Hi. Our dealers keep asking for an automatic kiosk that makes soft-serve while the customer watches: one base mix, a choice of three sauces and three dry toppings, paid by note, coin or contactless card. We'd build 300 a year. It stands indoors in malls and cinemas, up to 32 °C, on a pitch 1.25 m wide and 1.0 m deep where staff can reach the front and both sides. It has to wheel through a doorway 1.0 m wide and 2.2 m high. Dealers' tail lifts and crews are set up for 320 kg. There's a 220 V socket, good for 2.5 kW, but no water and no drain.

A cup should be ready within 30 s of payment. One fill should last a busy day: 150 servings of 120 ml of mix, with at least 200 cups on board. Use our paper cup: 80 mm across the rim, 58 mm across the foot, 70 mm high, 8 mm per cup when nested. Whatever handles the cup must be rated for 0.5 kg, and whatever the cup rests on gets leant on during cleaning, so allow 150 N. At the firmness we sell, the product takes 24 N·m to stir. The refrigerant side must stand 25 bar. A customer's hand at the pick-up must never get to a moving machine. Staff wash it at closing time with nothing beyond simple hand tools, and dealers want to see sales and stock remotely.

Build cost needs to stay under €6,000, or the dealers' margin is gone. At our volume I don't want money sunk in tooling that we can't earn back. How it's made, and by whom, is up to you.

The designer's answer:

## What the pitch and the day ask for

150 servings of 120 ml are 18 L of mix, so I take a 20 L tank. 200 cups become four stacks of 60. With no drain, washing water and drips need a can that holds more than tank and barrel together: 25 L.

The doorway sets the depth, since the kiosk goes through sideways. I plan 890 mm deep and a body 1080 mm wide. The loads to carry through are 0.5 kg and 150 N on the cup's seat, 24 N·m at the beater and 25 bar round the barrel.

## Moving the cup, not the ice cream

The pick-up is 399 mm to the left of the ice cream nozzle. A fixed cup at the hatch would need a 24 mm pipe of that length. It would hold 180 ml, about a serving with its air, standing warm between customers. So the cup travels to each station.

The pick-up place also lies 177 mm in front of the nozzle. A second slide for that depth would need a floor slot of about 237 mm for a 60 mm mast. An arm that swings at 100 mm radius covers the same distance and leaves the slot at 74 mm, closed by two brushes. Rail, belt, lift motor and energy chain stay under the chamber floor, so all the customer sees of the carrier is a slim mast, a bracket and an arm.

## Driving the carrier

**Traverse.** Carriage, mast, arm and cup are about 9.4 kg. At 2 m/s² they need 19 N. The NEMA 23 motor and its 20-tooth belt pulley give 75 N at 350 mm/s, on a size 15 profile rail.

**Lift.** Mast, arm and cup are about 5.9 kg, or 58 N, against 170 N rated. The Tr8 x 2 screw climbs at only about 5°, so friction holds it without a brake. Its price is speed: 240 mm at 40 mm/s takes 6 s.

**Swing.** A NEMA 17 motor drives a hollow shaft through a 3:1 belt, and the arm's wires pass through the 9 mm bore. A 150 N push on the edge of the cup's seat acts 144 mm from this shaft. Its two bearings stand 20 mm apart, so each sees 21.6 N·m / 0.02 m = 1,080 N, besides the 150 N along the shaft. That is close to what such thin bearings bear at rest, and a weak spot of the carrier.

**Mast.** It is a 15 x 60 x 2 steel tube, thin across the window so that it hides little. The same push acts up to 239.5 mm from its axis: 36 N·m, or about 32 MPa at the cable hole.

## Freezing one mix at two temperatures

The tank sits on the barrel and feeds it by gravity. A tank low in the cabinet would be easier to fill, but it needs a pump that must be washed every night. The price is a rim 1618 mm above the floor, so mix is poured from small cans.

One bought condensing unit serves both. A pressure regulator keeps the tank's coil at -2 °C while the barrel boils at -20 °C. Two units would cost more and fill the base.

The barrel is 88.9 mm stainless tube, honed to 83.8 mm after welding because the jacket's welds pull it out of round. That leaves 2.55 mm of wall. At 25 bar the jacket sees 2.5 x 50 / 2 = 63 MPa and the barrel 2.5 x 44.45 / 2.55 = 44 MPa in compression.

The beater's motor gives 0.55 kW at 1400 rpm, or 3.75 N·m. Through 7.5:1 at an assumed 85 % efficiency that is 24 N·m at 187 rpm. The shaft's 13 mm square, its weakest section, sees about 53 MPa. Three floating acetal scrapers clean the wall, and an acetal auger presses the product to the port. At an assumed 1 bar of product pressure the head pushes about 210 N on each of its four studs, which hand nuts can hold.

## A hatch that never opens onto the carrier

A shutter alone would open a hole 232 mm high straight onto the arm. A second sliding door behind it would need its own guides and height. Instead a half drum of 120 mm turns round the cup. It stands in front while the carrier brings the cup, and behind it before the shutter rises. A switch under the shutter cuts the carrier's step signals and the motors of drum and cup while the hatch is open. The cup's motor shares the drum's contact, as otherwise only the control would keep the cup still before a hand.

## Making 300 a year without moulds

The cost aim decides this. Cabinet, decks and panels are cut and folded sheet steel on a welded frame of 30 x 30 x 2 tube, powder coated. The cabinet's skin is 1.2 mm, because the frame carries the load and mass is short. Metal that touches mix is 304, since it is washed daily. Head, piston and augers are machined from acetal; the scrapers are sawn from an acetal profile, which needs only a simple die. The three cup cams, with their gear teeth, shelves and wedges, are sintered in PA12, which needs no tool.

One worm gear motor body serves eight drives: shutter, drum, agitator, carousel, cup cams and three augers. Only speed and torque differ. It holds without current.

Screen, payment units, steppers, rails, pumps, condensing unit and inverters are bought.

## Air, cables and radio

The condenser draws outside air through a filter in the left side and lets it out at the rear and through slots in the right side, under a partition that keeps its air from the food. Two carrier cables of 7 mm run in an energy chain of 40 mm radius. The door's harness loops between two clips at the hinge. The steel cabinet blocks radio, so the antenna sits on the roof.

## Building and washing it

The cabinet is welded and coated first, then gets castors and electrics. Barrel, bed and tank are welded into one unit, and foam is poured only after the last weld. The freezer goes in from the front and the condensing unit from the rear, where the pipes are brazed. The carrier is built on the bench and bolted in. The door comes last.

For washing, lid, air tube, paddle, head, beater and cup seat come out. The piston's pin has a small clip that needs a screwdriver, the head's temperature probe is unscrewed first, and the lid stays on its lamp's lead. The tank is rinsed through the nozzle into the can, which slides out through a door in the right side.

## Check against the brief

- **Pitch and doorway:** met. 1109 mm over the hinges, 890 mm deep, 1964 mm with antenna.
- **320 kg:** met in two loads. Cabinet 276, door 70 and carrier 9 make about 355 kg, 35 kg too much for one. So the door travels separately, which leaves 285 kg. It lifts off its hinges, but only while it is open: a set screw in each hinge sits in a groove of the pin, and with the door shut it faces the cabinet's side at about 1 mm, where no key fits. Plain pins would let a thief lever the door off its lock, whose hooks come free at 12 mm. Four plugs, the earth lug and the clip on the door free its harness; the earth goes back on first. For the door's 70 kg each dealer gets a hand-cranked lift for 100 kg, which sets it on its pins on site.
- **220 V, 2.5 kW:** to be tested. Inverters and supplies are rated 2.11 kW in all, about 2.3 kW at 90 % efficiency.
- **30 s:** to be tested. The moves add up to about 21 s, which leaves 9 s for flow, homing and acceleration.
- **150 servings:** to be tested. Of 20 L, up to 1.8 L stays in the barrel and below the tank's inlet hole, which leaves 18.2 L against 18 L. That margin is too thin to count on, and the last litres run slowly. The fill must grow, as far as the standpipe's rim allows.
- **200 cups:** met, 240.
- **0.5 kg cup:** met. With it the lift bears 58 N, against 170 N rated.
- **150 N on the seat:** to be tested, because of the swing bearings and the single bearing under the seat. The first need a thicker series or a longer hub; for the second, the tilting load of a push 44 mm off its axis has to be worked out.
- **24 N·m:** to be tested. The drive is rated for just that, with 36 N·m for short peaks, and it rests on the assumed efficiency. If the reducer's real figure is lower, it takes a 0.75 kW motor, which the inverter can feed.
- **25 bar:** to be tested. Stresses are low, at most 63 MPa against a yield of about 210 MPa, but the welds need a pressure test.
- **32 °C:** to be tested, with the recovery time after a run of cups. The unit's 1050 W is rated at -10 °C, so its output at the barrel's -20 °C must be worked out first.
- **Hand safety:** missed in two points. The closing shutter can meet a hand with about 50 N; only light beams and the control stop it. Before release its lower edge needs a contact strip that stops the closing directly, tested together with the switch under it. The model has no such strip: it has to be worked out how its lead follows 235 mm of travel, and how the plunger of that switch doesn't trip it. The drum is too weak: it hangs from its top and should bear about 120 N at its lower edge. That bends its motor's 8 mm shaft at about 365 MPa, more than plain steel bears, so it needs a guide at its foot, which isn't drawn yet.
- **Washing:** met with a screwdriver and hex keys, but by hand; there is no wash pump.
- **Sauces, toppings, payment:** met, three of each. Whether they last 150 servings isn't shown: the bottles give 24 ml of sauce a cup, and the buyer has yet to name the portions. The changer sorts and stores coins but pays out no change.
- **Remote view:** to be tested. The modem is there, but no sensor sees the stock of cups, sauces and toppings, so the computer must count it.
- **€6,000:** not costed. Parts, labour and the scraper's die must be priced before release. Folded sheet, no moulds, one gear motor body and one condensing unit serve it.

design.py (build123d, millimetres) builds the pieces and their assembly, and ends with product, the parts list, where each made piece names the folder of its shop programs. Its other words: bodies: what moves as one, the first standing still; joins: how the copies of a body hold; joints: a tree, each at 0 in the pose drawn; stops: copies that meet at the end of a range; couples: gears, screws, belts and cables; cables: drawn only; order: each copy with the way it comes from, and how far; show: about six seconds of the product at work; bends: pressed aside as the other moves; yearly: how many are made in a year; spec: the ratings, loads, sizes and flows of such a product; drives: what moves each axis; tools: tool points with their payload. Part 1 of 7:

FILE: design.py
"""Soft-serve vending kiosk: cabinet, door, cup carrier, freezer, cup, topping and sauce units, electrics."""
import functools
import math

from build123d import *


RIGHT, LEFT, REAR, FORE, UP, DOWN = (1, 0, 0), (-1, 0, 0), (0, 1, 0), (0, -1, 0), (0, 0, 1), (0, 0, -1)
CUT = Mode.SUBTRACT
SIDES = (-1, 1)


def frame(at, z=UP, x=None):
    """A place whose z axis points along z."""
    return Plane(at, x_dir=x or (REAR if abs(z[0]) > 0.9 else RIGHT), z_dir=z).location


def facing(x, y, z):
    """The place of an upright panel: its x to the right, its y up, its z toward the customer."""
    return frame((x, y, z), FORE)


def polar(r, angle):
    return r * math.cos(math.radians(angle)), r * math.sin(math.radians(angle))


def corners(x, y):
    return [(i * x, j * y) for i in SIDES for j in SIDES]


# ---- Cabinet
# The cut edges of the outer sheets are brushed round to 0.2 before coating; the rounds are neither drawn nor programmed
WIDTH, HEIGHT, CORNER = 1080, 1850, 110
CASTOR_H = 100
MID_Z = CASTOR_H + HEIGHT / 2
FRONT_Y, BACK_Y = 52, 850
SKIN, WRAP_T = 1.5, 1.2  # the door's sheet and the cabinet's
WALL_X, WALL_Z = WIDTH / 2 - WRAP_T, HEIGHT / 2 - WRAP_T
TUBE, TUBE_WALL, TUBE_R = 30, 2, 3  # the frame's square tube
SEAM = 0.4  # root gap of a hoop's butt weld
TUBE_X, TUBE_Z = WALL_X - TUBE / 2, WALL_Z - TUBE / 2
REAR_HOOP_Y = 810  # its front face
INNER_Y = FRONT_Y + TUBE
SILL_W, SILL_T, SILL_L = 90, 10, REAR_HOOP_Y - INNER_Y
SILL_Y = (INNER_Y + REAR_HOOP_Y) / 2
CASTOR_X, CASTOR_Y = 385, SILL_L / 2 - 20  # their outer bolts go into the hoops
CASTOR_PLATE, CASTOR_PLATE_T, CASTOR_BOLTS = 90, 4, 70  # levelling castor, size 80
CASTOR_WHEEL, CASTOR_TREAD, CASTOR_TRAIL = 63, 34, 45
BASE_X, BASE_Z, BASE_T = 410, 152, 3
AIR_SLOT, AIR_PITCH, AIR_COUNT, AIR_AT = (90, 10), (102, 18), (3, 14), (617, 340)  # condenser air
DUCT_X, DUCT_Y, DUCT_TOP = -407, (465, 768), 464  # the condenser breathes only outside air
FILTER, FILTER_T, FILTER_BARS = (320, 260), 2, (6, 5)  # lint screen over the intake; its mesh is left off
PARTITION_Y, PARTITION_Z, PARTITION_T = 412, 480, 1  # it keeps the condenser's air from food and electrics
PARTITION_PORT = (-150, 540)
LINER_Y, LINER_T, LINER_TOP = 430, 2, 1122
POST_Y, POST_L = LINER_Y + LINER_T, 1620
FLOOR_Z, LIP = 600, 15  # the chamber's floor
FLOOR_SLOT = (164, 238)  # the mast runs between these
BRUSH_X, BRUSH_BACK, BRUSH_T = (-480, 512), (4, 10), 2  # two brushes close the slot and part at the mast
DECK_T = 2
DECK_Z, SHELF_Z = LINER_TOP + DECK_T, 1459
BEAM_Z = SHELF_Z - DECK_T - TUBE / 2
DECK_PORTS, PORT_D = [(-400, 520), (-300, 520), (-240, 520), (285, 530)], 40  # cable ways
SHELF_PORTS = [(270, 530), DECK_PORTS[1]]
ANTENNA_AT, ANTENNA_D, ANTENNA_H, ANTENNA_STUD = (-294, 517), 50, 14, (12, 12)  # the modem's antenna lies flat on the roof, outside the steel
SHELF_GAP = 225  # to each side; the tank stands in it
UPPER_BEAM_L = WALL_X - TUBE - SHELF_GAP
SERVICE_OPENING = (-480, 95, 760, 1088)
PANEL = (-500, 113, 742, LINER_TOP)
LOUVRE = (76, 13, 5)
LOUVRE_X = [23 - 126 * k for k in range(4)]
LOUVRE_Z = [first + 19.4 * k for first, rows in ((770, 8), (983, 6)) for k in range(rows)]
REAR_LOUVRE = (100, 14, 6)
REAR_BANKS = ((190, 12, 6), (760, 8, 4), (1200, 8, 4))  # foot, rows, columns; the lowest lets out the condenser's air
REAR_LOUVRE_AT = [(140 * (i - (columns - 1) / 2), foot + 24 * k) for foot, rows, columns in REAR_BANKS for i in range(columns) for k in range(rows)]
REAR_PANEL_Y = REAR_HOOP_Y + TUBE + WRAP_T
WASTE_DOOR, WASTE_DOOR_GAP, WASTE_DOOR_LIP = (476, 815, 215, 472), 2, 12  # in the right side; the waste can slides out here
WASTE_DOOR_W, WASTE_DOOR_H = WASTE_DOOR[1] - WASTE_DOOR[0], WASTE_DOOR[3] - WASTE_DOOR[2]
WASTE_SLOTS, WASTE_SLOTS_X, WASTE_HINGES, WASTE_SWING = (2, 11), 130, 80, 182
CAM_LOCK, CAM_LOCK_HEAD, CAM_LOCK_CAM, CAM_LOCK_Y = (19, 16, 16), (23, 2.5), (35, 16, 2), 768  # cam lock 19 x 16: thread, flats, length; head; cam
CAM_LOCK_GRIP, CAM_LOCK_SQUARE, CATCH = CAM_LOCK[2] + 0.2, 7, (15, 30, 3)
GLAND_AT, GLAND_D, GLAND_H, CORD_D, PLUG_D, PLUG_L = (75, 770), 20, 27, 8.4, 39.5, 62  # the mains cord leaves through the floor
PANEL_EARTH_AT, CABINET_EARTH_AT, DOOR_EARTH_AT = (-400, 610), (-470, 720), (-500, 1170)
SERRATED_T, LUG_SHEET = 0.6, 1  # each earth lug lies on a serrated washer, on a pad that is masked when the piece is coated
EARTH_STACK = SERRATED_T + LUG_SHEET
CLIP_T, CLIP_W, CLIP_BAND, CLIP_LEG, HARNESS_D = 1.6, 12, 2.3, 8.5, 16  # P-clips at the ends of the moving loops
COVER_X, COVER_FOOT_Y, COVER_Y = 480, 88, 114  # drip cover
STOP_AT, STOP_D, STOP_DEEP = (-420, 680), 22, 47
MAIN_AT, MAIN_W = (-340, 680), 40  # the main switch
DOOR_PORT_AT = (-470, 640)  # cable way in the liner
DOOR_SWITCH_Z = 400  # the shut door has its plunger 5 of 8 in

# ---- Door
DOOR_D, RIM_W, RIM_WALL = 50, 15, 2
RIM_X = WIDTH / 2 - RIM_W
STIFFENER_Z, STIFFENER_L = 420, 990
DOOR_SEAL = (10, 3, 3.5)  # foam: width, thickness and inset; the shut door squeezes it to 2
WINDOW_W, WINDOW_H, WINDOW_R, WINDOW_RIM, WINDOW_D = 670, 1335, 120, 30, 40
WINDOW_AT = ((WIDTH - WINDOW_W) / 2, MID_Z + (HEIGHT - WINDOW_H) / 2)
OPENING = (WINDOW_W - 2 * WINDOW_RIM, WINDOW_H - 2 * WINDOW_RIM, WINDOW_R - WINDOW_RIM)
GLASS_T, GLASS_LAP, TAPE_T = 6, 12, 1
GLASS_Y = SKIN + TAPE_T + GLASS_T
PAD_T, SETTING_T, GLASS_HOLE = 1, 1.5, 10  # rubber and nylon keep all metal off the glass
CLAMP_L, CLAMP_STUDS, CLAMP_OFF, CLAMP_T, CLAMP_REBATE = 400, 160, 10, 11, GLASS_Y - SKIN + PAD_T
CLAMP_SECTION = [(-2 * CLAMP_OFF, 0), (-SETTING_T, 0), (-SETTING_T, CLAMP_REBATE), (CLAMP_OFF, CLAMP_REBATE), (CLAMP_OFF, CLAMP_T), (-2 * CLAMP_OFF, CLAMP_T)]
BEAD, BEAD_SCREWS = 12, (-160, 0, 160)  # square bars screwed to the rim hold the right and top edges of the glass
BEAD_Y = GLASS_Y + PAD_T + BEAD / 2
SCREEN_AT, SCREEN_W, SCREEN_H, SCREEN_R = (156, 1404), 486, 798, 8
TRIM_W, TRIM_T = 17, 4
PICTURE = (419, 731)
CASE_T, CASE_PLAY = 1.2, 0.5  # the play round the monitor takes the coat and the scatter of the bends
CASE_W, CASE_H, CASE_Y = SCREEN_W - 6 + CASE_PLAY, SCREEN_H - 6 + CASE_PLAY, TRIM_T - WINDOW_D
MONITOR_Y = SKIN + TAPE_T - PAD_T
MONITOR_D = MONITOR_Y - CASE_Y - CASE_T
CASE_SCREWS, CASE_SCREW_Y = 300, -14
VESA, SCREEN_PORT_Z, SCREEN_PORT_D = 200, 130, 30  # VESA 200 x 200
PC_TRAY, PC_TRAY_RISE = (130, 80, -370, 170), 14
PC, PC_Z, LIGHT, LIGHT_Z = (120, 160, 34), -20, (20, 180, 12), -250
HINGE_AT, HINGE_D, HINGE_L = (-WIDTH / 2 - 7.5, DOOR_D + 1), 14, 60
HINGE_PIN, DOOR_SWING = 8, 196
HINGE_SCREW, HINGE_NECK = (25, 22), 5.4  # angle and height of the set screw M4 x 4 that locks the pin, and the pin's groove
HINGE_Z = [MID_Z + 1400 * (k / 3 - 0.5) for k in range(4)]
KEEPER_Z = [MID_Z + 753 * k for k in (-1, 0, 1)]
KEEPER_H, KEEPER_T, KEEPER_PIN_Y, KEEPER_PIN_D = 50, 6, 39, 10
KEEPER_PIN = [(0, KEEPER_T), (KEEPER_PIN_D / 2 - 0.5, KEEPER_T), (KEEPER_PIN_D / 2, KEEPER_T - 0.5), (KEEPER_PIN_D / 2, -10.7), (7, -10.7), (7, -13.2), (6.5, -13.7), (0, -13.7)]  # its head keeps the hook on
KEEPER_SCREWS, DOWEL_GRIP = [(KEEPER_PIN_Y - FRONT_Y - TUBE / 2, s * 14) for s in SIDES], 0.02  # dowel holes are reamed so much under size
LOCK_Z, LOCK_LIFT, LOCK_SCREW_Y, LOCK_BAR = 500, 12, 40.5, (-13.5, -8.5, 23, 31)
LOCK_SCREWS = (-700, -250, 250, 700)
PULL_X, PULL_W, PULL_H, PULL_D, PULL_T = -100, 66, 11, 14, 3
PINHOLE_X, PINHOLE_D = -174, 3.5
SPEAKER_AT, SPEAKER_STUDS = [(-449, 1871), (-179, 1871)], 31
GRILLE = ((0, 1, 6.5), (9.5, 8, 3.5), (16.5, 8, 4.5))  # radius, count, hole
NOTE_AT, NOTE = (-329, 1579), (88, 110)
COIN_AT, COIN = (-229, 1579), (54, 112)
CARD_AT, CARD = (-330, 1416), (83, 110)
UNIT_FLANGE = 3
NOTE_STUDS, COIN_STUDS, CARD_STUDS = corners(51, 40), [(0, -64), (0, 64)], [(-49, 0), (49, 0)]
CHANGER_AT, CHANGER, CHANGER_STUDS = (-202, 1310), (134, 340, 78), corners(45, 180)
CASH_AT, CASH, CASH_STUDS = (-202, 1045), (120, 80, 80), [(-35, 60), (35, 60)]
MDB_AT, MDB = (-455, 1560), (60, 90, 28)
HATCH_AT, HATCH_TOP, HATCH_BOTTOM, HATCH_H, HATCH_R = (-379, 888), 141, 104, 232, 14
BEZEL_RIM, BEZEL_T, BEZEL_EDGE = 22, 8, 3
BEZEL_SCREWS = [(s * x, z) for s in SIDES for x, z in ((52, 127), (76, 71), (63.5, -95))]
SHUTTER_W, SHUTTER_H, SHUTTER_T, SHUTTER_Y, SHUTTER_LIFT = 178, 300, 3, 12, 235
GUIDE_Z, GUIDE_L, GUIDE_W, GUIDE_X, GUIDE_Y = 1030, 560, 22, 82, 26
GUIDE_STUD_X, GUIDE_STUDS, CELL_STUDS, BRIDGE_STUDS = GUIDE_X + 15, 255, 75, 30
GROOVE_W, GROOVE_DEEP, BEAM_OFF, BEAM_Y = 3.6, 7.5, (245, 140), 5  # light beams over the sill and at the cup
SHUTTER_Z = GUIDE_Z - SHUTTER_LIFT / 2
SHUTTER_MODULE, SHUTTER_TEETH, PINION_X = 1.5, 20, 54
RACK_X, RACK_BACK, RACK_T, RACK_L = PINION_X + SHUTTER_MODULE * SHUTTER_TEETH / 2, 11, 10, 276
RACK_Z, RACK_SCREWS, RACK_SCREW_X = SHUTTER_Z + 5, (-110, 0, 110), RACK_X + 6.5
RACK_PITCH = math.pi * SHUTTER_MODULE
RACK_GAP = (GUIDE_Z - RACK_Z + RACK_PITCH / 2) % RACK_PITCH  # middle of the first gap above the rack's middle
PINION_HUB, PINION_Z = 13, (3, 5, 15)  # where hub and teeth begin, and their end
BRIDGE_T, SHUTTER_EYES, DOOR_BLOCK_Z = 3, [(-58, -26), (-72, 26)], 75
# The pick-up cell: a half drum stands between the hatch and the carrier, before the cup or behind it
CELL_T, CELL_W, CELL_Y, CELL_FOOT, CELL_SILL, CELL_ROOF = 3, 126, 123.4, 710, 827, 982
CELL_NOTCH, CELL_EYE_NOTCH, CELL_TAB = 41, (56, 40), (-48, 58, 22)  # room for the cup and its sensor's beam; the roof's tab carries the motor
DRUM_D, DRUM_T, DRUM_LAND, DRUM_Z, DRUM_TOP_Z, DRUM_TOP_T, DRUM_EYE_R = 120, 1.5, 4, (832, 979), 965, 4, 45
DRUM_HUB = [(4.05, 3.5), (9.5, 3.5), (10, 4), (10, 16), (4.05, 16)]
GUARD_Z = 727  # the shut shutter has this switch's plunger 5 of 8 in

# ---- Cup carrier
TRAVERSE, LIFT, SWING = (-745, 0), (-80, 160), (-104, 76)
PIVOT_X, PIVOT_Y, ARM_Z = 428, 200, 856
ARM_H, ARM_W, ARM_HEEL, ARM_KNEE, ARM_SLANT = 46, 120, 45, 142, 30
ARM_NOSE = ARM_KNEE + ARM_W * math.tan(math.radians(ARM_SLANT))
NOSE_R = 10
ARM_NOSE_AT, ARM_KNEE_AT = (-ARM_NOSE, ARM_W / 2), (-ARM_KNEE, -ARM_W / 2)
ARM_SEAM = tuple(a + b for a, b in zip(ARM_NOSE_AT, polar(38, ARM_SLANT - 90)))
ARM_FLOOR, ARM_WALL, ARM_BEND = 3, 1.5, 4
ARM_SCREWS, ARM_SCREW_Z = (-112, 23), 39
REACH = 100
POT_D, POT_H, POT_WALL, CAP_T = 88.9, 80, 2, 2
POT_SEAT = (85.42, 9)  # bored for the cap
SEAT_R = 36
SEAT_BEARING, SEAT_BEARING_Z, SEAT_SHOULDER = (20, 32, 7), 12.5, 23.8  # 6804-2RS; it takes the weight and the pushes on the seat
SEAT = [(0, 12.5), (9.47, 12.5), (9.97, 13), (9.97, 19.5), (11.9, 19.5), (11.9, 21), (35.5, 21), (SEAT_R, 21.5), (SEAT_R, 46.5), (44, 46.5), (44, 47.2), (42, 48), (35, 48), (33.6, 46), (29.5, 24), (0, 24)]  # it lifts out; its brim covers the gap in the lid
WELL = [(6.1, 3), (27.5, 3), (28, 3.5), (28, 11), (40.5, 11), (41, 11.5), (41, 44.2), (38.5, 44.2), (38.5, 19.5), (16.5, 19.5), (15.96, 19), (15.96, 12.5), (14, 12.5), (14, 10), (6.1, 10)]
WELL_MOAT, WELL_SCREWS = (20, 38, 13.5), [(-24, 0), (24, 0)]  # the moat holds what creeps under the brim
CAP = [(0, -CAP_T), (POT_D / 2 - 0.5, -CAP_T), (POT_D / 2, 0.5 - CAP_T), (POT_D / 2, 0), (42.75, 0), (42.75, 7), (41.75, 8), (39, 8), (39, 1), (0, 1)]
SPIN_SCREWS = [(x, y - 7) for x, y in (polar(15.5, a) for a in (30, 150, 270))]
SPIN_SHAFT, SPIN_FLAT, SPIN_OUT, SPIN_SOCKET = 6, 2.5, 21, 21.3
SPIN_D = (SPIN_SHAFT + 0.1, SPIN_FLAT + 0.05)  # hole and flat of the seat
SPIN_PORT, SPIN_PORT_D, YOKE_T, WEEP_D = (35.5, 40), 10, 3, 6
SPIN_PORT_AT = (polar(*SPIN_PORT)[0] - REACH, polar(*SPIN_PORT)[1])
CUP_EYE, CUP_EYE_R, CUP_EYE_ANGLE, CUP_EYE_TILT, CUP_EYE_WINDOW = (12, 14, 22), 66, 160, 28, 53  # it looks up and inward at the cup's wall
EYE_PANE = 12
BRACKET_TIP, BRACKET_TIP_Z, BRACKET_SLOPE, BRACKET_Z = 385, 832, 35, ARM_Z - 4
BRACKET_T, BRACKET_SKIN, BRACKET_SCREW_Z = 5, 1.2, (770, 833)
MAST_X, MAST_W, MAST_D, MAST_FOOT, MAST_PORTS = 523.5, 15, 60, 272, (434, 760)
BRACKET_FLOOR = (MAST_X - MAST_W / 2 - BRACKET_TIP) / math.cos(math.radians(BRACKET_SLOPE)) - 2
SWING_BEARING = (15, 24, 5)  # 6802-2RS
HUB_H, HUB_LIP, HUB_SCREWS = 28, 3, [polar(15.5, a) for a in (60, 180, 300)]
HUB_SEATS, HUB_STEP = (23.99, 24.02), HUB_LIP + SWING_BEARING[2] + 0.5  # the lower bearing is pressed in; the upper one comes on its shaft and slides in
HUB = [(9.5, -3), (10.5, -3), (11, -2.5), (11, 0), (18.7, 0), (19, 0.3), (19, HUB_H - 0.5), (18.5, HUB_H), (12.5, HUB_H), (HUB_SEATS[1] / 2, HUB_H - 0.5),
       (HUB_SEATS[1] / 2, HUB_STEP + 0.5), (HUB_SEATS[0] / 2, HUB_STEP), (HUB_SEATS[0] / 2, HUB_LIP), (9.5, HUB_LIP)]
SHAFT_TOP, SHAFT_SCREWS = 34, [polar(12.5, a) for a in (0, 120, 240)]
SWING_JOURNAL = 15.01  # k5
SWING_SHAFT = [(4.5, -25), (7, -25), (SWING_JOURNAL / 2, -24.5), (SWING_JOURNAL / 2, HUB_H), (8.7, HUB_H), (8.7, HUB_H + 1), (17, HUB_H + 1), (17, SHAFT_TOP), (6.5, SHAFT_TOP), (6.5, SHAFT_TOP + 1.5), (6, SHAFT_TOP + 2), (4.5, SHAFT_TOP + 2)]
OUTER_SPACER, INNER_SPACER = (23.9, 21, HUB_H - HUB_LIP - 2 * SWING_BEARING[2]), (17.5, 15.1, 11)  # outside, inside, length
STOP_PIN_R, STOP_PIN_D, STOP_PIN_L, SECTOR_R = 27, 5, 12, 31
SWING_EYE_AT = polar(STOP_PIN_R + 1, 135)  # it sees the stop pin's slot on one side of 26 degrees, and metal on the other
SWING_TEETH, SWING_CENTRES, SWING_PULLEY_Z, SWING_MOTOR_Z = (60, 20), 63.7, 828, 825  # GT2 belt, 210 long
RAIL_H, RAIL_STACK, RAIL_SEAT, RAIL_PITCH, BLOCK_HOLES, BLOCK_L = 15, 28, 9.7, 60, 13, 61.4  # profile rail 15
PLATE_T = 4  # slide and carriage
SLIDE_Y = PIVOT_Y + MAST_D / 2 + PLATE_T
CARRIAGE_Y = SLIDE_Y + RAIL_STACK + PLATE_T
WEB_Y, WEB_T, WEB_X, WEB_TOP, WEB_FOOT = CARRIAGE_Y + RAIL_STACK, 4, (-470, 530), 435, 45
BRACE_X, BRACE_D, BRACE_H, BRACE_FOOT = (-370, 360), 100, 268, 36  # they keep the web upright
LIFT_X, LIFT_RAIL_Z, LIFT_RAIL_L, LIFT_BLOCK_Z = 490, 380, 420, (300, 390)
LIFT_RAIL_HOLES = [RAIL_PITCH * k - 200 for k in range(7)]
SCREW_X, SCREW_Y, SCREW_L, SCREW_LEAD = 425, 208, 340, 2  # it holds the lift without current
LIFT_MOTOR_Z, LIFT_HEAD_Z, NUT_Z, NUT_T, NUT_HOLES = 231, 566, 340, 3.5, 8
LIFT_BEARING, LIFT_SEAT = (8, 16, 5), 15.99  # 688-2RS
LIFT_EYE_AT = (463, 450)  # the slide covers it from a lift of 32 to the top
DOG_D, PLUG_BLOCK, PLUG_BLOCK_AT = 10, (28, 56, 30), (455, 510)
MAST_CABLE_D, MAST_CLIP_AT = 6, (429, 226)  # a P-clip on the carriage's top flange holds the mast's cable above the slide's travel
MAST_CLIP_TURN, MAST_LOOP_Z = 45, 382  # the clip is turned so that the loop clears the flange's edge and the drip cover
LIFT_STOPS = [(LIFT_X + 13.5, z + way + s * (BLOCK_L + DOG_D) / 2) for z, way, s in zip(LIFT_BLOCK_Z, LIFT, SIDES)]
RAIL_X, RAIL_Z, RAIL_L, BLOCK_X = 70, 330, 920, (410, LIFT_X)
RAIL_HOLES = [RAIL_PITCH * (k - 7.5) for k in range(16)]
BELT_Z, BELT_X, BELT_W, BELT_T, BELT_TEETH, BELT_PITCH = 390, (-430, 505), 9, 1.8, 20, 5  # HTD 5M
PULLEY_R, BELT_Y = BELT_TEETH * BELT_PITCH / math.tau - 0.57, WEB_Y - 15.5
GRIP_X, GRIP_L, GRIP_D, GRIP_H = 410, 50, 20, 12  # belt clamp
GRIP_STEP, GRIP_CAP_T, GRIP_GROOVE, GRIP_TEETH = 7.5, 6, (3.2, 2.2), 9  # the cap takes the belt's teeth
GRIP_Z = BELT_Z - PULLEY_R - BELT_T
DOG_AT, BUFFER_D, TRAVERSE_EYE_AT = (468, 292), 20, (472, 255)
BUFFER_X = (DOG_AT[0] + TRAVERSE[0] - BUFFER_D / 2 - 5, DOG_AT[0] + BUFFER_D / 2 + 5)
CHAIN_W, CHAIN_H, CHAIN_R, CHAIN_Y, CHAIN_X, CHAIN_END = 24, 16, 40, 315, (-30, 330), (20, 38)  # energy chain, and its fixed and moving end
CHAIN_SCREWS, TROUGH_X, TROUGH_W, CHAIN_ARM_T = [(29, s * 8) for s in SIDES], (-465, 12), 30, 2
CARRIER_CABLE_D, CHAIN_LANE = 7, 4  # two high-flex cables lie in the chain, one to each side of its middle
CHAIN_Z = (WEB_TOP + SKIN, WEB_TOP + SKIN + 2 * CHAIN_R + CHAIN_H)
SWING_BELT_W, SWING_BELT_T, SWING_PITCH = 6, 1, 2
SWING_RADII = [teeth * SWING_PITCH / math.tau - 0.25 for teeth in SWING_TEETH]
NEMA17, NEMA23 = (42.3, 48, 31, 22, 2), (56.4, 76, 47.14, 38.1, 1.6)  # side, length, holes, pilot and its height
BASIN, BASIN_Y, BASIN_T = (-59, 159, 645, 721), (268, 398), 1.5
PEDESTAL_X = (30, 164)
DRAIN_AT, DRAIN_D, DRAIN_L, HOSE_D, HOSE_BORE, HOSE_TOP = (140, 365), 16, 42, 20, 15, 632

# ---- Freezer
BARREL_AT = (20, 345, 1205)  # middle of its face
BED_T, BED_X, BED_Y, BED_RIM, BED_DAMS = 3, (-200, 245), (335, 785), 14, (-175, 220)  # the bed is a pan under all that sweats or may leak
BED_SCREWS, BED_DRAIN_AT, BED_DRAIN_L = [(x, y) for x in (-188, 233) for y in (480, 585)], (185, 665), 28
AXIS_H = BARREL_AT[2] - DECK_Z - BED_T
BARREL_D, BARREL_WALL, BARREL_BORE, BARREL_L = 88.9, 3, 83.8, 270  # honed after welding
FLANGE_W, FLANGE_T, STUDS, NECK_W = 130, 10, 50, 50
JACKET_D, JACKET_WALL, JACKET_L, RING_T = 104, 2, 200, 4  # rolled, and drawn tight over the helix before its seam is welded
HELIX_WIRE, HELIX_PITCH, HELIX_TURNS, HELIX_Z = 5.5, 28, 5, 38
HELIX_R = (BARREL_D + HELIX_WIRE) / 2
GAS_Z, GAS_SOCKET, GAS_FROM, GAS_L = (24, 190), (12, 1.2, 16), 56, 23.5  # outlet and inlet; each pipe is brazed 10 deep in a welded socket
FEED_Z, FEED_D, FEED_WALL, FEED_SEAT, FEED_LEAD_IN = 230, 22, 2, (18.4, 16), (0.6, 2)
FEED_FROM = BARREL_BORE / 2
FOAM_D, FEED_FOAM_D = 142, 70
SHAFT_HOLE, PILOT_D, TELL_TALE = 18, 60, (5, 18)  # a leak past the seal drips from the tell-tale into the bed
SADDLE_Z, SADDLE_T, REDUCER_Z, REDUCER_W, WORM_OFF, BEATER_RATIO = 300, 10, 362, 87, 50, 7.5  # size 50 worm reducer
REDUCER_BOLTS = [polar(57.5, 45 + 90 * k) for k in range(4)]  # in its output flange
BEATER_D, BEATER_FROM, BEATER_TO, SQUARE, SQUARE_FROM, SQUARE_PLAY = 16, -9, 345, 13, 317, 0.4  # the square sits loosely, as a coupling
BUSH_D, BUSH_SEAT, BUSH_L, BEATER_CHAMFERS, DRIVE_PIN_Z, DRIVE_PIN_L = 20, 19.92, 10, (1, 2), 140, 28
SPIDER_Z, SPIDER_T, BAR_R, BAR = (144, 256), 4, 30.5, (10, 6)
BAR_L = SPIDER_Z[1] - SPIDER_Z[0] + SPIDER_T
V_RING_D, V_RING_BODY, V_RING_GAP = 22, 3.4, 4.5  # V-ring VA-16, 5.5 wide when free; it lies between rear spider and end cover
SEAL_FACE = SPIDER_Z[1] + SPIDER_T + V_RING_GAP - BARREL_L
END_COVER = [(9, 43), (29.47, 43), (29.97, 42.5), (29.97, 8), (45.5, 8), (46, 7.5), (46, 0), (41.85, 0),
             (41.85, SEAL_FACE + 0.5), (41.35, SEAL_FACE), (9.5, SEAL_FACE), (9, SEAL_FACE + 0.5)]  # it centres the reducer on the bore
FLIGHT_WIRE, FLIGHT_PITCH, FLIGHT_TURNS = 6, 96, 1
FLIGHT_R = BAR_R - BAR[0] / 2 - FLIGHT_WIRE / 2
SCRAPER_HALF = [(36.1, 3.15), (28.5, 3.15), (28.5, 5.6), (35.5, 5.6), (37.5, 8.4), (40.2, 10.6), (40.6, 9.6), (38.9, 5)]  # it floats on its bar, and the mix presses it to the wall
SCRAPER = SCRAPER_HALF + [(x, -y) for x, y in SCRAPER_HALF[::-1]]
SCRAPER_L = BAR_L - 2 * SPIDER_T - 0.4
PUSHER_D, PUSHER_CORE, PUSHER_BORE, PUSHER_Z = 83.3, 30, 16.2, (0.5, 133.5, 143.8)  # an auger out to the wall: its face, the flight's end, the hub's end
PUSHER_LEAD, PUSHER_FLIGHT, PUSHER_TURNS, PUSHER_START = 44, 6, 3, -58
BLUNT, BLUNT_W, BLUNT_DEPTH = 1.5, 10, 2.5  # the flight's two ends are milled back to this thickness, so that no feather edge breaks off
HEAD_T, HEAD_BOSS, HEAD_D, HEAD_FOOT, PISTON_OFF, STUD_HOLE, PROBE_X = 20, 56, 73, -53, 45, 8.5, -34
HEAD_RING, HEAD_GROOVE = (89.69, 5.33), (89.5, 103.5, 4.2)  # O-ring and its groove
PISTON_BORE, PISTON_RING, PISTON_GROOVES, PISTON_GROOVE = 33.3, (27.2, 3.53), (-47.5, 10), (27.4, 4.8)
PISTON = [(0, HEAD_FOOT + 0.2), (15.9, HEAD_FOOT + 0.2), (16.55, HEAD_FOOT + 1), (16.55, 94.5), (16.05, 95), (8.6, 95), (8.1, 94.5), (8.1, 72), (0, 72)]  # shut, it empties the bore down to the nozzle
PORT_AT, PORT, DRAW, PISTON_PIN_Z, ACTUATOR_PIN_Z, PIN_D = -29, 24, 30, 83, 248, 6
RELIEF_D, RELIEF_ANGLE = 37.5, 8  # the bore widens at the port, so that the O-ring passes its edge untouched
NOZZLE_T, NOZZLE_SCREWS = 3, corners(21, 19)
LUG_T, LUG_GAP = 6, 20.5  # the welded fork takes the actuator's eye of 20 with play
TANK_AT = (BARREL_AT[0], BARREL_AT[1] + FEED_Z, 1338)  # it sits on the barrel, in the same foam
TANK_D, TANK_T, TANK_FLOOR, TANK_TOP, TANK_FALL, TANK_R, TANK_FLAT = 350, 1.2, 16, 280, 3, 25, 25  # 20 litres; its floor falls to the outlet
CASING_D, CASING_T, TANK_BASE_T, CHEEK_X, CHEEK_L = 400, 0.8, 2, 158, 120
TANK_H, FEED_L = TANK_AT[2] - BARREL_AT[2], TANK_AT[2] + TANK_FLOOR - BARREL_AT[2] - FEED_FROM
STIR_AT, FLOAT_R, FLOAT_ANGLE, UV_AT = (90, -40), 120, 145, (-80, -40)
UV_D, FLOAT_D = 20, 10  # their threads
FLOAT_SEAL, FLOAT_SEAL_GAP, FLOAT_WELL = 1.5, 1.2, 48
STIR_WINDOW, STIR_PLATE, STIR_PLATE_T, STIR_SCREWS = (-42, 20, -22, 22), (-46, 38, -40, 40), 3, [(30, 0), (-12, -32), (-12, 32)]
COIL_D, COIL_BEND, COIL_GRIP, COIL_Z, COIL_FROM, COIL_SWEEP, COIL_PAST, COIL_FOOT = 8, 20, 16, 56, 245, 325, 6, -10  # four laps to and fro round the wall; both ends go down to the valves
COIL_R = TANK_D / 2 + TANK_T + COIL_D / 2
COIL_WAY = (*polar(1, COIL_FROM + 90), 0)
COIL_START = (*[v - COIL_BEND * way for v, way in zip(polar(COIL_R, COIL_FROM), COIL_WAY)], COIL_FOOT)
COIL = [(COIL_Z - COIL_FOOT - COIL_BEND, 0, 90, COIL_BEND), (0, 90, COIL_SWEEP, COIL_R), (COIL_GRIP, 90, 180, COIL_BEND), (COIL_GRIP, -90, COIL_SWEEP, COIL_R),
        (COIL_GRIP, -90, 180, COIL_BEND), (COIL_GRIP, 90, COIL_SWEEP, COIL_R), (COIL_GRIP, 90, 180, COIL_BEND), (COIL_GRIP, -90, COIL_SWEEP + COIL_PAST, COIL_R),
        (COIL_GRIP, 90, 90, COIL_BEND), (COIL_Z - COIL_FOOT + 5 * COIL_BEND, 0, 0, 0)]  # feed, turn, bend, radius
COIL_TAILS = [COIL_START[:2], tuple(v + w for v, w in zip(polar(COIL_R, COIL_FROM - COIL_PAST), polar(COIL_GRIP + COIL_BEND, COIL_FROM - COIL_PAST - 90)))]
SPIGOT_GROOVE_Z, SPIGOT_GROOVE, SPIGOT_RING = -8, (15.2, 2.7), (15, 2)
SPIGOT = [(4, -14), (8.4, -14), (9.1, -12.5), (9.1, 0), (12, 0), (12, 2.5), (11.5, 3), (5.05, 3), (5.05, -2), (4, -2)]  # the air tube's foot; it pulls out upward for washing
AIR_TUBE_L, STANDPIPE_D, STANDPIPE_Z = 245, 22, (17, 241)
COUPLING_D, COUPLING_L, STIR_FROM, STIR_TO = 16, 24, 12.5, 267.5
STANDPIPE_SEAT = (18.4, 13)  # bored for the bush
STIR_BUSH = [(4.1, -12), (8.7, -12), (9.24, -11.5), (9.24, 0), (11, 0), (11, 2), (4.6, 2), (4.1, 1.5)]
PADDLE_D, PADDLE = 6, [(COUPLING_D / 2, 0, 5), (30, 0, 5), (30, 0, -210), (60, 0, -210)]
LID = [(0, 0), (170, 0), (172, 10), (192, 10)]
LID_T, LID_BEND = 1, 3
UNIT_AT, UNIT, UNIT_HOLES = (-180, 610), (380, 450, 310), corners(175, 195)  # condensing unit
FAN_AT = (-120, 160)
DRIER_D, DRIER_L, DRIER_X = 46, 66, -94  # filter drier in the liquid line
UNIT_STUBS = {"liquid": (115, 60), "hot gas": (88, 130), "suction": (58, 170)}
PIPE_FROM, PIPE_R, SMALL_PIPE, LARGE_PIPE, PIPE_WALL, SLEEVE_D = 788, 19, 6.35, 9.5, 0.7, 22
PIPE_RAIL_X, PIPE_RAIL_Y, PIPE_CLIPS = (-157, -38), REAR_HOOP_Y + SKIN, (560, 810, 1060)  # spans of 250 ring far above the compressor's speeds
VALVES, VALVE_PORT_Z, VALVE_SOCKET = (-138, -51.5, 360, 560), (1160, 1190, 1230), 8
VALVE_SCREWS = [(y, z) for y in (467, 548) for z in (1150, 1315)]
WASTE_AT, WASTE, WASTE_MOUTH, WASTE_MOUTH_X = (310, 636, WASTE_DOOR[2]), (400, 300, 230), 130, -128  # 25 litres, more than tank and barrel hold
STAND_X, STAND_FEET, STAND_STOP = (108, 524), (112, 404), (200, 20)  # it brings the can up to the door's sill
HOSE_END, LEVEL_AT, LEVEL = 468, (195, 615), (22, 40, 20)  # the hoses end above the can's mouth
HOSE_WAY = [(*DRAIN_AT, HOSE_TOP), (*DRAIN_AT, 548), (DRAIN_AT[0], LEVEL_AT[1], 535), (DRAIN_AT[0], LEVEL_AT[1], HOSE_END)]

# ---- Cups, toppings and sauces
GEARBOX_HOLES, GEAR_SHAFT, GEAR_FLAT, GEAR_BOSS = [(x, y) for x in (-35, 13) for y in (-15, 15)], 8, 3, 14  # worm gear motor 58 x 40
GEAR_OUT, GEAR_FLAT_FROM, GEAR_THREAD = 15, 3, 6
SLIP_D, PRESS_D = (GEAR_SHAFT + 0.12, GEAR_FLAT + 0.06), (GEAR_SHAFT - 0.05, GEAR_FLAT - 0.02)  # hole and flat of what sits on its shaft
PANEL_T, PANEL_RIB = 3, 28
CUP = (58, 80, 70, 8)  # foot, rim, height, pitch in the stack
DROP_AT, CUP_DECK_Z, STACK_R, STACK_CUPS = (-270, PIVOT_Y + REACH), 1200, 75, 60
CUP_PANEL_X, CUP_PANEL_TOP, CUP_PANEL_D, CUP_PANEL_SCREWS = (-200, 105), 1788, 262, (-145, -65, 15)
CUP_TUBE, CUP_TUBE_L, DISC_D, DISC_T, DISC_Z, DISC_INDEX = (90, 3), 330, 250, 3, (3, 330), 110  # the tubes end low, so that sleeves of 30 cups go in under the roof
SPINDLE, SPINDLE_SEAT, CUP_ARM_W = (10, 2, 238), (6.4, 20), 60
STAR_HUB = [(0, 1), (9.5, 1), (10, 1.5), (10, 16.5), (9.5, 17), (0, 17)]
CAM_WEDGE = (130, 90, 12)  # where it begins, its angle and its lowest level
STACKS = [polar(STACK_R, 90 * k) for k in range(4)]
CAM_MODULE, RING_TEETH, CAM_TEETH, CAM_R, CAM_ANGLES = 1, 102, 30, 29, (0, 120, 240)
CAM_OFF = CAM_MODULE * (RING_TEETH + CAM_TEETH) / 2
RELEASE_GAP, RELEASE_POSTS, SHELF_TOP, CAM_EYE_AT = 30, [(x, s * y) for x, y in ((40, 64), (-70, 34)) for s in SIDES], 13, polar(92.5, 120)
RELEASE_Z, RELEASE_T, CAM_FACE, CAM_PIN = CUP_DECK_Z - PANEL_T - RELEASE_GAP, 4, 8.5, 8
RING = [(41, -3), (44.4, -3), (44.9, -2.5), (44.9, 0), (52, 0), (52, CAM_FACE), (43, CAM_FACE), (41, CAM_FACE - 2)]
TOPPING_X, TOPPING_PITCH, TOPPING_Z, TOPPING_PANEL = 320, 70, 1150, (-115, 112, 1560)
CANISTER_W, CANISTER_L, CANISTER_H, CANISTER_T, CANISTER_END = 60, 160, 225, 3, 6
AUGER_Z, AUGER_D, AUGER_CORE, AUGER_PITCH, AUGER_FLIGHT = 33, 43, 20, 20, 4
CANISTER_TOP = CANISTER_H - AUGER_Z
CANISTER_FROM = PANEL_T + 4
CANISTER_TO = CANISTER_FROM + CANISTER_L + 2 * CANISTER_END
AUGER_FROM, AUGER_TO = CANISTER_FROM + CANISTER_END + 0.5, CANISTER_TO - 1
AUGER = [(0, PANEL_T + 0.5), (9.4, PANEL_T + 0.5), (9.9, PANEL_T + 1), (9.9, AUGER_FROM), (AUGER_D / 2, AUGER_FROM), (AUGER_D / 2, AUGER_TO), (0, AUGER_TO)]
AUGER_RELIEF = (AUGER_FROM + 2.5, AUGER_FROM + 3 + AUGER_PITCH + AUGER_FLIGHT)
AUGER_START, AUGER_TURNS, AUGER_SOCKET = AUGER_RELIEF[0] + 0.3, 9, 15.5
AUGER_FLAT, AUGER_FLATS = AUGER_CORE / 2 + 0.1, [(AUGER_RELIEF[1] + 6.5, AUGER_RELIEF[1] - 1), (AUGER_TO - 6, AUGER_TO)]  # they take off the thin ends of the flight
SPOUT = (50, 3, 26)  # carries the auger's front and meters the topping
FLAP_T, FLAP_SCREWS = 0.2, [(-12, 48), (12, 48)]
FUNNEL_W, FUNNEL_MOUTH, FUNNEL_H, FUNNEL_D, FUNNEL_T, FUNNEL_SCREWS = 200, 36, 80, 44, 1.2, [(-102, -16), (102, -16)]
FUNNEL_Y = POST_Y - CANISTER_TO - 2
SAUCE_X, SAUCE_HOLES, SAUCE_SCREWS, SAUCE_TUBE = -175, [polar(8, a) for a in (90, 210, 330)], [(0, -20), (0, 20)], 6.4
SAUCE_H, SAUCE_TONGUE = 16, (20, 32)  # the nozzle hangs over the basin
PUMP_Z, PUMP_SCREWS = 1510, [(0, -28), (0, 28)]
BOTTLE, BOTTLE_AT, BOTTLE_PITCH, RACK_H = (86, 240), (370, 655), 94, 70  # 1.2 litres each

# ---- Electrics
TRAY, TRAY_Y, TRAY_T, TRAY_SCREWS = (-490, 100, 720, LINER_TOP), 600, 2, (-450, -195, 60)
DIN_AT, DIN_L, DIN_H, DIN_SCREWS = (-285, 835), 350, 7.5, (-165, 0, 165)  # top-hat rail, EN 60715, 35 x 7.5
DIN_UNITS = {"breaker": (-436, 36, 86, 70), "filter": (-392, 45, 90, 66), "contactor": (-343, 45, 78, 86), "terminals": (-297, 42, 56, 42),
             "24 V": (-240, 63, 125, 113), "12 V": (-182, 40, 125, 113), "modem": (-140, 30, 100, 80)}  # x, width, height, depth
SMA_D, SMA_L, COAX_D = 6.35, 10, 2.8  # SMA socket, 1/4-36, and RG174 lead
MODEM_SOCKETS = [(8, DIN_UNITS["modem"][2] / 2, z) for z in (22, 38)]  # for 4G and for Wi-Fi
DRIVER, DRIVER_AT = (34, 104, 76), [(-50 + 50 * k, 1020) for k in range(3)]
BEATER_VFD, BEATER_VFD_AT, COMPRESSOR_VFD, COMPRESSOR_VFD_AT = (78, 128, 118), (35, 850), (86, 150, 60), (-60, 855)
MODULE_EAR, EAR_T = 7, 3
MOTION_BOARD, MOTION_AT, FREEZER_BOARD, FREEZER_AT, BOARD_T, BOARD_INSET, BOARD_STAND = (190, 120), (-370, 1015), (130, 100), (-180, 1015), 1.6, 5, 10
BOARD_MIDDLE, EARTH_AT = 14, (-370, 772)
MOTION_PLUGS = {"cups": (-66, 50), "toppings": (-10, 50), "steppers": (55, 50), "link": (86, 0), "door": (-62, -50), "carrier": (-12, -50), "stop": (30, -50), "power": (62, -50)}
FREEZER_PLUGS = {"loads": (-26, 40), "probes": (32, 40), "link": (-57, 0), "power": (-40, -40), "inverters": (0, -40), "fan": (38, -40), "tank": (-1, 40)}

# ---- Places
AT_CABINET, AT_LINER = Pos(0, FRONT_Y, MID_Z), Pos(0, LINER_Y, FLOOR_Z)
AT_FRONT_HOOP, AT_REAR_HOOP = facing(0, FRONT_Y + TUBE / 2, MID_Z), facing(0, REAR_HOOP_Y + TUBE / 2, MID_Z)
AT_SILLS = [Pos(s * CASTOR_X, SILL_Y, CASTOR_H + WRAP_T) for s in SIDES]
AT_CASTORS = [Pos(x, SILL_Y + y, 0) for x, y in corners(CASTOR_X, CASTOR_Y)]
AT_BASE, AT_DECK, AT_SHELF = Pos(0, 0, BASE_Z - BASE_T), Pos(0, 0, DECK_Z - DECK_T), Pos(0, 0, SHELF_Z - DECK_T)
LEVELS = (LINER_TOP - TUBE / 2, BEAM_Z)
AT_UPPER_BEAMS = [Pos(s * (SHELF_GAP + UPPER_BEAM_L / 2), POST_Y + TUBE / 2, BEAM_Z) * Rot(0, s * 90, 0) for s in SIDES]
AT_REAR_BEAM, AT_PARTITION = frame((0, REAR_HOOP_Y - TUBE / 2, LEVELS[0]), RIGHT), Pos(0, PARTITION_Y, PARTITION_Z)
AT_ROOF = Pos(0, 0, PARTITION_Z + PARTITION_T)
AT_LEVEL, AT_PIPE_RAIL = AT_ROOF * Pos(*LEVEL_AT), facing(0, PIPE_RAIL_Y, 0)
AT_PORTS = [AT_DECK * Pos(*at) for at in DECK_PORTS] + [AT_SHELF * Pos(*at) for at in SHELF_PORTS] + [facing(DOOR_PORT_AT[0], POST_Y, DOOR_PORT_AT[1])]
AT_ANTENNA = Pos(*ANTENNA_AT, CASTOR_H + HEIGHT)
AT_PANEL, AT_REAR_PANEL = facing(0, LINER_Y, 0), frame((0, REAR_PANEL_Y - WRAP_T, 0), REAR, LEFT)
AT_WASTE_DOOR = frame((WALL_X, WASTE_DOOR[0], WASTE_DOOR[2] + WASTE_DOOR_H / 2), RIGHT)

AT_WASTE_LOCK, AT_WASTE_HINGE = AT_WASTE_DOOR * Pos(CAM_LOCK_Y - WASTE_DOOR[0], 0, WRAP_T), Pos(-HINGE_AT[0], WASTE_DOOR[0] - 1, WASTE_DOOR[2] + WASTE_DOOR_H / 2) * Rot(0, 0, 180)
AT_HINGES = [Pos(*HINGE_AT, z) for z in HINGE_Z] + [AT_WASTE_HINGE * Pos(0, 0, s * WASTE_HINGES) for s in SIDES]
AT_HINGE_SCREWS = [at * Rot(0, 0, HINGE_SCREW[0]) * frame((HINGE_D / 2 - 0.1, 0, HINGE_SCREW[1]), RIGHT) for at in AT_HINGES]
AT_GLAND, AT_PLUG = frame((*GLAND_AT, CASTOR_H), DOWN), frame((CASTOR_X + 15, 480, PLUG_D / 2), REAR)
AT_PANEL_EARTH = frame((PANEL_EARTH_AT[0], REAR_PANEL_Y - WRAP_T, PANEL_EARTH_AT[1]), FORE, LEFT)
AT_CABINET_EARTH, AT_DOOR_EARTH = frame((CABINET_EARTH_AT[0], POST_Y, CABINET_EARTH_AT[1]), REAR), frame((DOOR_EARTH_AT[0], SKIN, DOOR_EARTH_AT[1]), REAR, DOWN)
AT_HOOP_CLIP = frame((TUBE - WALL_X, FRONT_Y + TUBE / 2, DOOR_PORT_AT[1] + HARNESS_D / 2 + CLIP_LEG), RIGHT, UP)
AT_DOOR_CLIP = frame((-RIM_X, 15.5, 1010), RIGHT, FORE)
AT_EARTHS = [facing(EARTH_AT[0], TRAY_Y, EARTH_AT[1]), AT_PANEL_EARTH, AT_CABINET_EARTH, AT_DOOR_EARTH]
AT_CHAIN_ENDS = [frame((x, CHAIN_Y, z), way) for x, z, way in zip(CHAIN_X, CHAIN_Z, (UP, DOWN))]
AT_COVER, AT_STOP, AT_MAIN = Pos(0, COVER_Y, BASE_Z), facing(STOP_AT[0], LINER_Y, STOP_AT[1]), facing(MAIN_AT[0], POST_Y, MAIN_AT[1])
AT_BRUSHES = [frame((sum(BRUSH_X) / 2, y, FLOOR_Z + LIP - 2), way, side) for y, way, side in zip(FLOOR_SLOT, (REAR, FORE), (LEFT, RIGHT))]
AT_KEEPERS = [frame((WALL_X - TUBE, KEEPER_PIN_Y, z), LEFT, FORE) for z in KEEPER_Z]
AT_DOOR_SWITCH = frame((WALL_X - TUBE, FRONT_Y + TUBE / 2, DOOR_SWITCH_Z), LEFT, FORE)
AT_RIM, AT_SKIN = facing(0, DOOR_D / 2, MID_Z), facing(0, SKIN, 0)
AT_GLASS = facing(WINDOW_AT[0], GLASS_Y, WINDOW_AT[1])
AT_CLAMPS = [frame((WINDOW_AT[0] - OPENING[0] / 2 - GLASS_LAP, SKIN, z), REAR, RIGHT) for z in (960, 1600)]
AT_CLAMPS += [frame((WINDOW_AT[0], SKIN, WINDOW_AT[1] - OPENING[1] / 2 - GLASS_LAP), REAR, UP)]
AT_BEADS = [frame((RIM_X, BEAD_Y, z), LEFT, REAR) for z in (960, 1560)] + [frame((WINDOW_AT[0], BEAD_Y, CASTOR_H + HEIGHT - RIM_W), DOWN, REAR)]
AT_MONITOR, AT_CASE = facing(SCREEN_AT[0], MONITOR_Y, SCREEN_AT[1]), facing(SCREEN_AT[0], CASE_Y + CASE_T, SCREEN_AT[1])
AT_PC_TRAY = frame((SCREEN_AT[0], GLASS_Y + PAD_T, SCREEN_AT[1]), REAR, LEFT)
AT_PC, AT_LIGHT = AT_PC_TRAY * Pos(0, PC_Z, PC_TRAY_RISE), AT_PC_TRAY * Pos(0, LIGHT_Z, PC_TRAY_RISE)
AT_NOTE, AT_COIN, AT_CARD, AT_CHANGER, AT_CASH, *AT_SPEAKERS = [facing(x, SKIN, z) for x, z in (NOTE_AT, COIN_AT, CARD_AT, CHANGER_AT, CASH_AT, *SPEAKER_AT)]
AT_BEZEL, AT_SHUTTER = facing(HATCH_AT[0], 0, HATCH_AT[1]), facing(HATCH_AT[0], SHUTTER_Y, SHUTTER_Z)
AT_GUIDES = [facing(HATCH_AT[0], SKIN, GUIDE_Z) * Rot(0, 0, a) * Pos(GUIDE_X, 0, 0) for a in (0, 180)]
AT_BRIDGE = facing(HATCH_AT[0], GUIDE_Y + BRIDGE_T, GUIDE_Z)
AT_SHUTTER_MOTOR = AT_BRIDGE * Pos(PINION_X, 0, 0)
AT_DOOR_BLOCK, AT_MDB = AT_BRIDGE * frame((0, DOOR_BLOCK_Z, 0), DOWN, LEFT), frame((MDB_AT[0], SKIN, MDB_AT[1]), REAR, LEFT)
AT_CELL, AT_GUARD = facing(HATCH_AT[0], GUIDE_Y + CELL_T, 0), frame((HATCH_AT[0], GUIDE_Y, GUARD_Z), FORE, UP)
AT_DRUM = Pos(HATCH_AT[0], CELL_Y, 0)
AT_DRUM_MOTOR = AT_DRUM * frame((0, 0, CELL_ROOF + CELL_T), DOWN)
AT_DRUM_SHAFT = AT_DRUM_MOTOR * Rot(0, 0, 180)
AT_RACK = facing(HATCH_AT[0] + RACK_X, SHUTTER_Y + RACK_T, RACK_Z)
AT_LOCK = Pos(RIM_X, 0, MID_Z)
AT_WEB, AT_CARRIAGE, AT_SLIDE = facing(0, WEB_Y + WEB_T, 0), facing(0, CARRIAGE_Y, 0), facing(0, SLIDE_Y, 0)
AT_BRACES = [frame((x, WEB_Y + WEB_T, BASE_Z), RIGHT) for x in BRACE_X]
AT_RAIL, AT_BLOCKS = facing(RAIL_X, WEB_Y, RAIL_Z), [facing(x, WEB_Y, RAIL_Z) for x in BLOCK_X]
AT_LIFT_RAIL, *AT_LIFT_BLOCKS = [frame((LIFT_X, CARRIAGE_Y - PLATE_T, z), FORE, UP) for z in (LIFT_RAIL_Z, *LIFT_BLOCK_Z)]
AT_TRAVERSE_MOTOR, AT_IDLER = facing(BELT_X[0], WEB_Y + WEB_T, BELT_Z), facing(BELT_X[1], WEB_Y, BELT_Z)
AT_GRIP, AT_LIFT_MOTOR = Pos(GRIP_X, CARRIAGE_Y, GRIP_Z), Pos(SCREW_X, SCREW_Y, LIFT_MOTOR_Z)
AT_PLUG_BLOCK = frame((PLUG_BLOCK_AT[0], CARRIAGE_Y, PLUG_BLOCK_AT[1]), REAR, LEFT)
AT_MAST, AT_PIVOT, AT_ARM = Pos(MAST_X, PIVOT_Y, 0), Pos(PIVOT_X, PIVOT_Y, BRACKET_Z), Pos(PIVOT_X, PIVOT_Y, ARM_Z)
AT_BRACKET_COVER = Pos(BRACKET_TIP, PIVOT_Y, BRACKET_TIP_Z) * Rot(0, BRACKET_SLOPE, 0)
AT_SWING_MOTOR, AT_SEAT = Pos(PIVOT_X + SWING_CENTRES, PIVOT_Y, SWING_MOTOR_Z), AT_ARM * Pos(-REACH, 0, 0)
AT_ARM_LID = AT_ARM * Pos(0, 0, ARM_H - ARM_WALL)
AT_CUP_EYE = AT_SEAT * Rot(0, 0, CUP_EYE_ANGLE) * Pos(CUP_EYE_R, 0, ARM_FLOOR)
AT_SWING_BEARINGS = [AT_PIVOT * Pos(0, 0, z) for z in (HUB_LIP, HUB_H - SWING_BEARING[2])]
AT_MAST_CLIP = frame((*MAST_CLIP_AT, LIFT_HEAD_Z), UP, LEFT) * Rot(0, 0, MAST_CLIP_TURN)
AT_SLIDE_CLIP = frame((LIFT_X - BLOCK_HOLES, SLIDE_Y - PLATE_T, LIFT_BLOCK_Z[1] + BLOCK_HOLES), FORE, LEFT)  # under a screw of the upper block; it holds the loop's moving end
AT_LIFT_BEARING = Pos(SCREW_X, SCREW_Y, LIFT_HEAD_Z - PLATE_T)
AT_BASIN, AT_PEDESTAL = Pos(0, 0, BASIN[2]), Pos(0, 0, FLOOR_Z)
AT_BARREL, AT_HEAD = frame(BARREL_AT, REAR, LEFT), Pos(BARREL_AT)
AT_BED, AT_PISTON = Pos(0, 0, DECK_Z), AT_HEAD * Pos(0, -PISTON_OFF, 0)
AT_REDUCER = AT_BARREL * Pos(0, 0, REDUCER_Z)
AT_BEATER_MOTOR = AT_REDUCER * frame((-80, WORM_OFF, 0), RIGHT, FORE)
AT_BARS = [AT_BARREL * Rot(0, 0, 120 * k) for k in range(3)]
AT_TANK = Pos(TANK_AT)
AT_TANK_LID, AT_OUTLET = AT_TANK * Pos(0, 0, TANK_TOP - LID[2][1]), AT_TANK * Pos(0, 0, TANK_FLOOR)
AT_CHEEKS = [frame((TANK_AT[0] + x, TANK_AT[1], DECK_Z + BED_T), RIGHT) for x in (-CHEEK_X - BED_T, CHEEK_X)]
AT_STIR = AT_TANK * Pos(*STIR_AT) * Rot(0, 0, 90)
AT_STIR_MOTOR = AT_STIR * Pos(0, 0, -STIR_PLATE_T)
AT_FLOAT = AT_OUTLET * Rot(0, 0, FLOAT_ANGLE) * Pos(TANK_FLAT, 0, 0) * Rot(0, -TANK_FALL, 0) * Pos(FLOAT_R - TANK_FLAT, 0, 0)
AT_UNIT = Pos(*UNIT_AT, BASE_Z) * Rot(0, 0, -90)
AT_FAN = AT_UNIT * frame((0, *FAN_AT), FORE)
AT_CUP_PANEL, AT_RELEASE = facing(DROP_AT[0], POST_Y, CUP_DECK_Z), Pos(*DROP_AT, RELEASE_Z)
AT_CAROUSEL = Pos(DROP_AT[0] - STACK_R, DROP_AT[1], CUP_DECK_Z)
AT_CAROUSEL_MOTOR, AT_CAM_MOTOR = AT_CAROUSEL * Pos(0, 0, -PANEL_T), AT_RELEASE * Pos(CAM_OFF, 0, -RELEASE_T) * Rot(0, 0, 180)
AT_CAMS = [AT_RELEASE * Rot(0, 0, a) * Pos(CAM_OFF, 0, 0) * Rot(0, 0, 180) for a in CAM_ANGLES]
AT_TOPPING_PANEL, AT_FUNNEL = facing(TOPPING_X, POST_Y, TOPPING_Z), facing(TOPPING_X, FUNNEL_Y, TOPPING_Z)
AT_CANISTERS = [AT_TOPPING_PANEL * Pos(TOPPING_PITCH * k, AUGER_Z, 0) for k in (-1, 0, 1)]
AT_AUGERS = [at * Rot(0, 0, -90) for at in AT_CANISTERS]
AT_PUMPS = [facing(TOPPING_X + TOPPING_PITCH * k, POST_Y - PANEL_T, PUMP_Z) for k in (-1, 0, 1)]
AT_SAUCE, AT_BOTTLES = Pos(TOPPING_X + SAUCE_X, PIVOT_Y + REACH, TOPPING_Z), Pos(*BOTTLE_AT, SHELF_Z)
AT_TRAY = facing(0, TRAY_Y, 0)
AT_TRAY_SHEET = AT_TRAY * Pos(0, 0, -TRAY_T)
